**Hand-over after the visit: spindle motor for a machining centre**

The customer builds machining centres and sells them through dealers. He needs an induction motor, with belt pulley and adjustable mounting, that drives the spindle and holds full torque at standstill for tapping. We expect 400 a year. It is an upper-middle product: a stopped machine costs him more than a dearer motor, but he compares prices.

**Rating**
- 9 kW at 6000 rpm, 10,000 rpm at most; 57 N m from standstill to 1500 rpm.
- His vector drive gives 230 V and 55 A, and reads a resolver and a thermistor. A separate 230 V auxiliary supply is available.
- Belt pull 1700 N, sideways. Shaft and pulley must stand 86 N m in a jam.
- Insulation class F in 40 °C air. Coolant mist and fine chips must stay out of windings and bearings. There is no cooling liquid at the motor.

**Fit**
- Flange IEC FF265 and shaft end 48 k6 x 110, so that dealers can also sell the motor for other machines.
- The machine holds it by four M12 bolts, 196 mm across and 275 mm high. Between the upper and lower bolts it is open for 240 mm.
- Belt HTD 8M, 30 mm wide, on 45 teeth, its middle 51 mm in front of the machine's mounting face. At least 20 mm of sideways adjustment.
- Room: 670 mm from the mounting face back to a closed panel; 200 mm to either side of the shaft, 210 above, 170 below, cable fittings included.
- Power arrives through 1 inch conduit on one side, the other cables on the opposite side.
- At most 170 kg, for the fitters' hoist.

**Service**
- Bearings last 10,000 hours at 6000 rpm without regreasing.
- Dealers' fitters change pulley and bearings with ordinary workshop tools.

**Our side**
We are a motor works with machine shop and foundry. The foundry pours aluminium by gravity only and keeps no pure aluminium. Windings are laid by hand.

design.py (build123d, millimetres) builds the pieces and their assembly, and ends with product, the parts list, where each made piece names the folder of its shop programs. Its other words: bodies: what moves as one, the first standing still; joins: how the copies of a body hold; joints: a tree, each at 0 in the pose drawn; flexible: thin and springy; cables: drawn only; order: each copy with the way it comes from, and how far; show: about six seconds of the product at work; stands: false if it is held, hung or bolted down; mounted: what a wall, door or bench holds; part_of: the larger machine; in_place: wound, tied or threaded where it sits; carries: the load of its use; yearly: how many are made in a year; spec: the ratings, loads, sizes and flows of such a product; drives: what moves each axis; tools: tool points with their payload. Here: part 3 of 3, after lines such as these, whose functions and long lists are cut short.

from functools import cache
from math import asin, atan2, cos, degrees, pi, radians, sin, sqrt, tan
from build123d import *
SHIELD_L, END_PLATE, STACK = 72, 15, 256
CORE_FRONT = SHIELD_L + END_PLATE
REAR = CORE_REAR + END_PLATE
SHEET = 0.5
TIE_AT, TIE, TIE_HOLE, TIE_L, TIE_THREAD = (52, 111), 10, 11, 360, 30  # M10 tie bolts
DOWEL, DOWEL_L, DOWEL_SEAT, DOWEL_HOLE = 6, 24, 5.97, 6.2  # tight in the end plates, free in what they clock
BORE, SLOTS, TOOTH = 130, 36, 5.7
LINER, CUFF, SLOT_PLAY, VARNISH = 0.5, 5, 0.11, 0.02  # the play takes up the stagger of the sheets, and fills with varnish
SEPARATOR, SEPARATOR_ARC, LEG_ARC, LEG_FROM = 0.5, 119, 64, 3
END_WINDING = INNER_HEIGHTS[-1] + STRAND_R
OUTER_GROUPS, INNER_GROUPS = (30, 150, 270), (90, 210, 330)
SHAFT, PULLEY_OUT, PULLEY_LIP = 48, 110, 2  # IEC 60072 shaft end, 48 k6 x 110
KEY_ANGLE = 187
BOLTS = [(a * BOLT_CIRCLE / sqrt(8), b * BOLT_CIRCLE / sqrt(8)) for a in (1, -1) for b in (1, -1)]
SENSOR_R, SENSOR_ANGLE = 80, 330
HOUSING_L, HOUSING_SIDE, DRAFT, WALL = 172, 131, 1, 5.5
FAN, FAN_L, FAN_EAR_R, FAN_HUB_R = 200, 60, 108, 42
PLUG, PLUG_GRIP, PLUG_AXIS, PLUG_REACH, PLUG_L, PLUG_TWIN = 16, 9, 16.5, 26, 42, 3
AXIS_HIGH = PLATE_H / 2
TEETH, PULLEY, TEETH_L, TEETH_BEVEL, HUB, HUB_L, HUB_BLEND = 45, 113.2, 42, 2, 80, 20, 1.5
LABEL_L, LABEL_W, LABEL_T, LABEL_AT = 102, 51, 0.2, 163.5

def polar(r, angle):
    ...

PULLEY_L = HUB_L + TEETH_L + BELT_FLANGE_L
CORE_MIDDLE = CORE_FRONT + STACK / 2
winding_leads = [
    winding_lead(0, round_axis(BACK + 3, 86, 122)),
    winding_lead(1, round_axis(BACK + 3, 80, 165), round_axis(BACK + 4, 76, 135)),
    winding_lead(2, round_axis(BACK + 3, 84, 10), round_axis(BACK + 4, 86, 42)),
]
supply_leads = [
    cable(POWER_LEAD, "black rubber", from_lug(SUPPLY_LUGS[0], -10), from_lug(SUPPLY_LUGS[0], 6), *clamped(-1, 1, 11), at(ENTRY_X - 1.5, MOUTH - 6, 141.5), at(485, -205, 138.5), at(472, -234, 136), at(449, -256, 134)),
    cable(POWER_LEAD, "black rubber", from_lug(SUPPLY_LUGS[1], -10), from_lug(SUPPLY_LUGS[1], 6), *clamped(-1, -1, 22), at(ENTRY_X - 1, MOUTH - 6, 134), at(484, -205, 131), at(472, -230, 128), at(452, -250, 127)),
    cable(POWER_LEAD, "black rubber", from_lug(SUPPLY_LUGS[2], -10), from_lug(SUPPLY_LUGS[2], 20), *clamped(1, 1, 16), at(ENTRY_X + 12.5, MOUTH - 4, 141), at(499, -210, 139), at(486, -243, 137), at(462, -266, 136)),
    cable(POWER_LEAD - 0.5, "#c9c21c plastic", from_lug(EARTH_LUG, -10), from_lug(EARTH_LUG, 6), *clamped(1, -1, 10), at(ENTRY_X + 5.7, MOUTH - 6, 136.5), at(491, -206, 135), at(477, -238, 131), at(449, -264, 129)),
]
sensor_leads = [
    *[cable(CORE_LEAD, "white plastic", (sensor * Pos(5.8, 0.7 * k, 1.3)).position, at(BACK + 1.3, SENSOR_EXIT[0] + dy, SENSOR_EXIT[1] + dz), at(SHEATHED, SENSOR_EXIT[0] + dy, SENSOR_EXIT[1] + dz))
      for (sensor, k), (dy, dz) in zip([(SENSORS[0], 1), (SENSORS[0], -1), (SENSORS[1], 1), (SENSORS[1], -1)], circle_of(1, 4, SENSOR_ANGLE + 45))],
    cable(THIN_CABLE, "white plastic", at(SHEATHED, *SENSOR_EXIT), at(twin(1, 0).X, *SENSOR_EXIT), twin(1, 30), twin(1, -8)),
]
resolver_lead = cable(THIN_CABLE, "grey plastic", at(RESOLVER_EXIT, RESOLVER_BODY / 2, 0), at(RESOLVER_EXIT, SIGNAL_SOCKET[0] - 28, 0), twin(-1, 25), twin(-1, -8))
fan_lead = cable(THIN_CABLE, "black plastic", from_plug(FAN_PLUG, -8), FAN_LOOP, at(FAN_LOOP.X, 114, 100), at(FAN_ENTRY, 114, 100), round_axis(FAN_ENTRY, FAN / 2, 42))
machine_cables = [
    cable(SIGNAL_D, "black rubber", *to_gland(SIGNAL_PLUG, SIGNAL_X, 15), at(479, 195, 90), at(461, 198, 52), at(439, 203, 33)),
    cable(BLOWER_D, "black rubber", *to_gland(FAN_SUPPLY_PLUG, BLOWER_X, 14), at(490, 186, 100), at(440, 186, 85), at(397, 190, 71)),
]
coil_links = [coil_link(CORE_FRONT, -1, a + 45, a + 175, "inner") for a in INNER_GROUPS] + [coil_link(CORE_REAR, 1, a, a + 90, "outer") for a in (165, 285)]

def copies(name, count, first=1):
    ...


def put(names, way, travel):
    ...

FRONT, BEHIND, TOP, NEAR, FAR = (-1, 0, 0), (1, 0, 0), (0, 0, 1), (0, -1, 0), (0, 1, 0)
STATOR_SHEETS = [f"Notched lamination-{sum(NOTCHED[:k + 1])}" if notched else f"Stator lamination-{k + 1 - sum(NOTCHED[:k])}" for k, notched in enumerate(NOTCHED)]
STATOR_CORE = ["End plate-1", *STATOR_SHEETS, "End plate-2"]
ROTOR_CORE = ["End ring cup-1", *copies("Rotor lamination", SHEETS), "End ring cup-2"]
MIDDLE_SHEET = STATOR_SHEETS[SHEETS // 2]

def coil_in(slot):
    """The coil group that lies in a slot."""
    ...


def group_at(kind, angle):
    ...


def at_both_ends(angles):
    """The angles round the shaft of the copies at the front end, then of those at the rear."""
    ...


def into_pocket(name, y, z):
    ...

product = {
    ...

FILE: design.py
    "joins": [
        *[[a, b, "weld"] for a, b in zip(STATOR_CORE, STATOR_CORE[1:])],  # eight TIG beads run along the grooves, laid while an expanding mandrel holds the bore true
        *[[f"Slot liner-{k + 1}", MIDDLE_SHEET, "glue"] for k in range(SLOTS)],  # the impregnating varnish bonds all that lies in the slots, to every sheet
        *[[name, f"Slot liner-{k + 1}", "glue"] for k in range(SLOTS) for name in (coil_in(k), f"Slot wedge-{k + 1}")],
        *[[f"Phase separator-{k + 1}", group_at("Inner", a + LEG_ARC / 2), "glue"] for k, a in enumerate(at_both_ends(OUTER_GROUPS))],
        *[[f"Leg separator-{k + 1}", group_at("Outer", a), "glue"] for k, a in enumerate(at_both_ends(OUTER_GROUPS))],
        *[[f"Lacing-{k + 1}", group_at("Inner", a), "tie"] for k, a in enumerate(at_both_ends(range(0, 360, 60)))],
        *[[name, group_at("Inner", SENSOR_ANGLE), "glue"] for name in copies("Thermistor", 2)],
        ["Dowel-1", "End plate-1", "press"],
        *[[name, "End plate-2", "press"] for name in copies("Dowel", 3, 2)],
        *[["Rotor cage-1", name, "overmould"] for name in ROTOR_CORE],
        *[[name, "Shaft-1", "press"] for name in (*ROTOR_CORE, "Flinger-1", "Front bearing inner ring-1", "Rear bearing inner ring-1", "Pulley-1")],  # warmed and shrunk on
        ["Circlip-1", "Shaft-1", "snap"],
        ["Belt flange-1", "Pulley-1", "press"],  # shrunk on likewise
        ["Grommet-1", "Resolver cover-1", "press"],
        *[[name, "Rear shield-1", "press"] for name in ("Grommet-2", "Lead bushing-1")],
        ["Lead bushing-2", "Rear housing-1", "press"],
        ["Service label-1", STATOR_SHEETS[int((LABEL_AT - CORE_FRONT) / SHEET)], "glue"],  # it sticks to every sheet under it
    ],
    "joints": [
        {"name": "spindle", "type": "hinge", "on": "frame", "moves": "rotor", "at": [CORE_MIDDLE, 0, AXIS_HIGH], "axis": [1, 0, 0]},
        {"name": "fan", "type": "hinge", "on": "frame", "moves": "impeller", "at": [REAR + HOUSING_L - FAN_L / 2, 0, AXIS_HIGH], "axis": [1, 0, 0]},
    ],
    "drives": [
        # 9 kW at 6000 rpm is 14.3 N m; below 1500 rpm the same 55 A give 57 N m; 10,000 rpm at most
        {"joint": "spindle", "by": ["Inner coil group-1", "Rotor cage-1"], "rated": 14.3, "peak": 57, "speed": 60000, "brake": False},
        {"joint": "fan", "by": ["Fan frame-1", "Fan impeller-1"], "rated": 0.1, "peak": 0.18, "speed": 16800, "brake": False},
    ],
    "tools": [{"on": "Pulley-1", "at": [HUB_L + TEETH_L / 2 - PULLEY_OUT, 0, AXIS_HIGH], "payload_kg": 173}],
    "carries": [{"on": ["Pulley-1"], "newtons": 1700, "way": [0, 1, 0]}],
    # Supply rails, all from the machine's cabinet, whose stop button cuts the drive's contactor:
    #   motor     fused vector drive, 230 V, 55 A  three 16 mm2 leads from the machine's conduit, through a clamp, to the studs, three on to the winding; star point inside
    #   earth     cabinet's earth bar              green-yellow 16 mm2 lead to the earth screw; shields and covers are bonded by their screws, on bare seats
    #   fan       230 V, 0.3 A, fused 1 A          thin outside cable (live, neutral, earth) to its plug on the fan socket; the fan's own lead plugs in from below
    #   resolver  drive's 7 V 10 kHz, 50 mA        thick outside cable, three screened pairs, to poles 1 to 6 of the signal socket; the resolver's cable plugs in from below
    #   heat      drive's thermistor input, 5 V    a fourth pair of the same cable to poles 7 and 8; the spare thermistor lies on poles 9 and 10
    #   screens   drive's screen clamp             carried all round through both plugs and the socket's shell, which earths them on the housing
    "cables": [*supply_leads, *winding_leads, *coil_links, *sensor_leads, fan_lead, resolver_lead, *machine_cables],
    "order": [
        put("End plate-1", BEHIND, END_PLATE),
        *[put(name, BEHIND, 1) for name in STATOR_CORE[1:]],
        put("Dowel-1", FRONT, DOWEL_L),

        put(copies("Dowel", 3, 2), BEHIND, DOWEL_L),
        put(copies("Slot liner", SLOTS), BEHIND, STACK + END_PLATE + CUFF + 2),
        {"put": copies("Outer coil group", 3), "in_place": "wound"},
        put(copies("Leg separator", 3), FRONT, 30),
        put(copies("Leg separator", 3, 4), BEHIND, 30),
        put(copies("Phase separator", 3), FRONT, 20),
        put(copies("Phase separator", 3, 4), BEHIND, 20),
        {"put": copies("Inner coil group", 3), "in_place": "wound"},
        put(copies("Slot wedge", SLOTS), BEHIND, STACK + END_WINDING + 10),
        put(copies("Thermistor", 2), BEHIND, 10),
        {"put": copies("Lacing", 12), "in_place": "tied"},
        # The cage isn't put on: it is cast into the clamped sheets and cups
        {"group": "core", "steps": [put(ROTOR_CORE[0], BEHIND, 20), *[put(name, BEHIND, 1) for name in ROTOR_CORE[1:]], put("Rotor cage-1", BEHIND, 1)]},
        {"group": "rotor", "steps": [
            put("@core", BEHIND, 10),
            put("Shaft-1", FRONT, 395),
            put(copies("Balance screw", 2), FRONT, 15),
            put(copies("Balance screw", 2, 3), BEHIND, 15),
            put("Front bearing cap-1", FRONT, 170),
            put(["Front bearing inner ring-1", "Front bearing outer ring-1"], FRONT, 155),
            put("Bearing locknut-1", FRONT, 135),
            put(["Rear bearing inner ring-1", "Rear bearing outer ring-1"], BEHIND, 72),
            put("Circlip-1", BEHIND, 52),
            put("Front shield-1", FRONT, 190),
            put(copies("Front cap screw", 4), FRONT, 60),
        ]},
        put("@rotor", FRONT, 420),  # by now the stator is varnished and baked
        {"group": "rear end", "steps": [put("Rear shield-1", BEHIND, 5), put("Wave spring-1", FRONT, 55), put("Grommet-2", BEHIND, 15)]},
        put("@rear end", BEHIND, 102),  # the winding's leads slide through their holes as it goes on
        put(copies("Tie washer", 4), FRONT, 20),
        put(copies("Tie bolt", 4), FRONT, TIE_L + 20),
        put("Lead bushing-1", BEHIND, 15),
        put("Flinger-1", FRONT, 116),
        put(["Resolver stator-1", "Resolver rotor-1"], BEHIND, 42),
        put("Resolver nut-1", BEHIND, 15),
        put(copies("Resolver cleat", 3), BEHIND, 28),
        put(copies("Cleat screw", 3), BEHIND, 25),
        put("O-ring-1", BEHIND, 32),
        put("Resolver cover-1", BEHIND, 32),
        put(copies("Resolver cover screw", 4), BEHIND, 40),
        put("Grommet-1", FAR, 15),
        put("Rear housing-1", BEHIND, 105),  # all leads point rearward in its open tunnel, and are bent up to the floor afterwards
        put(copies("Housing screw", 4), BEHIND, 190),
        put(["Lead bushing-2", "Signal socket-1", "Fan socket-1"], TOP, 80),
        *[{"put": [name], "path": [[0, 0, -PLUG_GRIP - 3], [HOUSING_L, 0, 0]]} for name in ("Feedback plug-1", "Fan plug-1")],
        {"group": "blower", "steps": [put("Rear cover-1", BEHIND, 5), put(["Fan frame-1", "Fan impeller-1"], FRONT, 20), put(copies("Fan screw", 4), BEHIND, 15)]},
        put("@blower", BEHIND, FAN_L + 5),
        put(copies("Rear cover screw", 4), BEHIND, 20),
        put(["Terminal board-1", *copies("Terminal stud", 3)], TOP, 50),
        put(copies("Board screw", 2), TOP, 60),
        put(copies("Ring lug", 3), TOP, 50),
        {"group": "power entry", "steps": [put("Entry plate-1", NEAR, 5), put("Conduit adapter-1", NEAR, 15), put("Conduit locknut-1", FAR, 15)]},
        {"group": "signal entry", "steps": [put("Entry plate-2", FAR, 5), put("Gland reducer-1", FAR, 15), put("Conduit locknut-2", NEAR, 15), put("Cable gland-1", FAR, 12)]},
        put("Entry gasket-1", NEAR, 10),
        put("@power entry", NEAR, 15),
        put(copies("Entry screw", 4), NEAR, 50),
        put("Entry gasket-2", FAR, 10),
        put("@signal entry", FAR, 15),
        put(copies("Entry screw", 4, 5), FAR, 60),
        put(["Signal plug-1", "Fan supply plug-1"], TOP, 60),
        put(copies("Ring lug", 4, 4), TOP, 50),
        put(copies("Terminal washer", 4), TOP, 50),
        put([*copies("Terminal nut", 3), "Earth screw-1"], TOP, 60),
        put("Cable clamp-1", TOP, 50),
        put("Clamp screw-1", TOP, 60),
        put("Lid gasket-1", TOP, 10),
        put("Lid-1", TOP, 10),
        put(copies("Lid screw", 6), TOP, 15),
        put(["Rating plate-1", "Service label-1"], TOP, 60),
        put(copies("Drive screw", 4), TOP, 60),
        put("Tension plate-1", FRONT, PULLEY_OUT + 5),
        put(copies("Flange bolt", 4), FRONT, 65),
        *[into_pocket(f"{name}-{k + 1}", y, z) for name in ("Lock washer", "Flange nut") for k, (y, z) in enumerate(BOLTS)],
        put("Key-1", (0, *polar(1, KEY_ANGLE)), 12),
        {"group": "pulley", "steps": [put("Pulley-1", FRONT, 5), put("Belt flange-1", BEHIND, 6)]},
        put("@pulley", FRONT, PULLEY_L + 5),
        put("Retaining disc-1", FRONT, 10),
        put(copies("Disc washer", 3), FRONT, 10),
        put(copies("Disc screw", 3), FRONT, 20),
    ],
    "show": [
        {"move": {"fan": 720}, "seconds": 0.8},
        {"move": {"spindle": 1080, "fan": 2880}, "seconds": 2.4},
        {"move": {"spindle": 990, "fan": 3600}, "seconds": 0.8},
        {"move": {"spindle": 0, "fan": 5400}, "seconds": 2},
    ],
    "spec": {
        "grams": 136000,
        "volts": 230,
        "watts": 9000,
        "size": [656, None, 334],
        "mates": [["Front shield-1", "PCD 265"]],
        "loads": [{"joint": "spindle", "newton_metres": 86}, {"on": "Pulley-1", "newtons": 1700, "way": [0, 1, 0], "at": [HUB_L + TEETH_L / 2 - PULLEY_OUT, 0, AXIS_HIGH]}],
    },
}
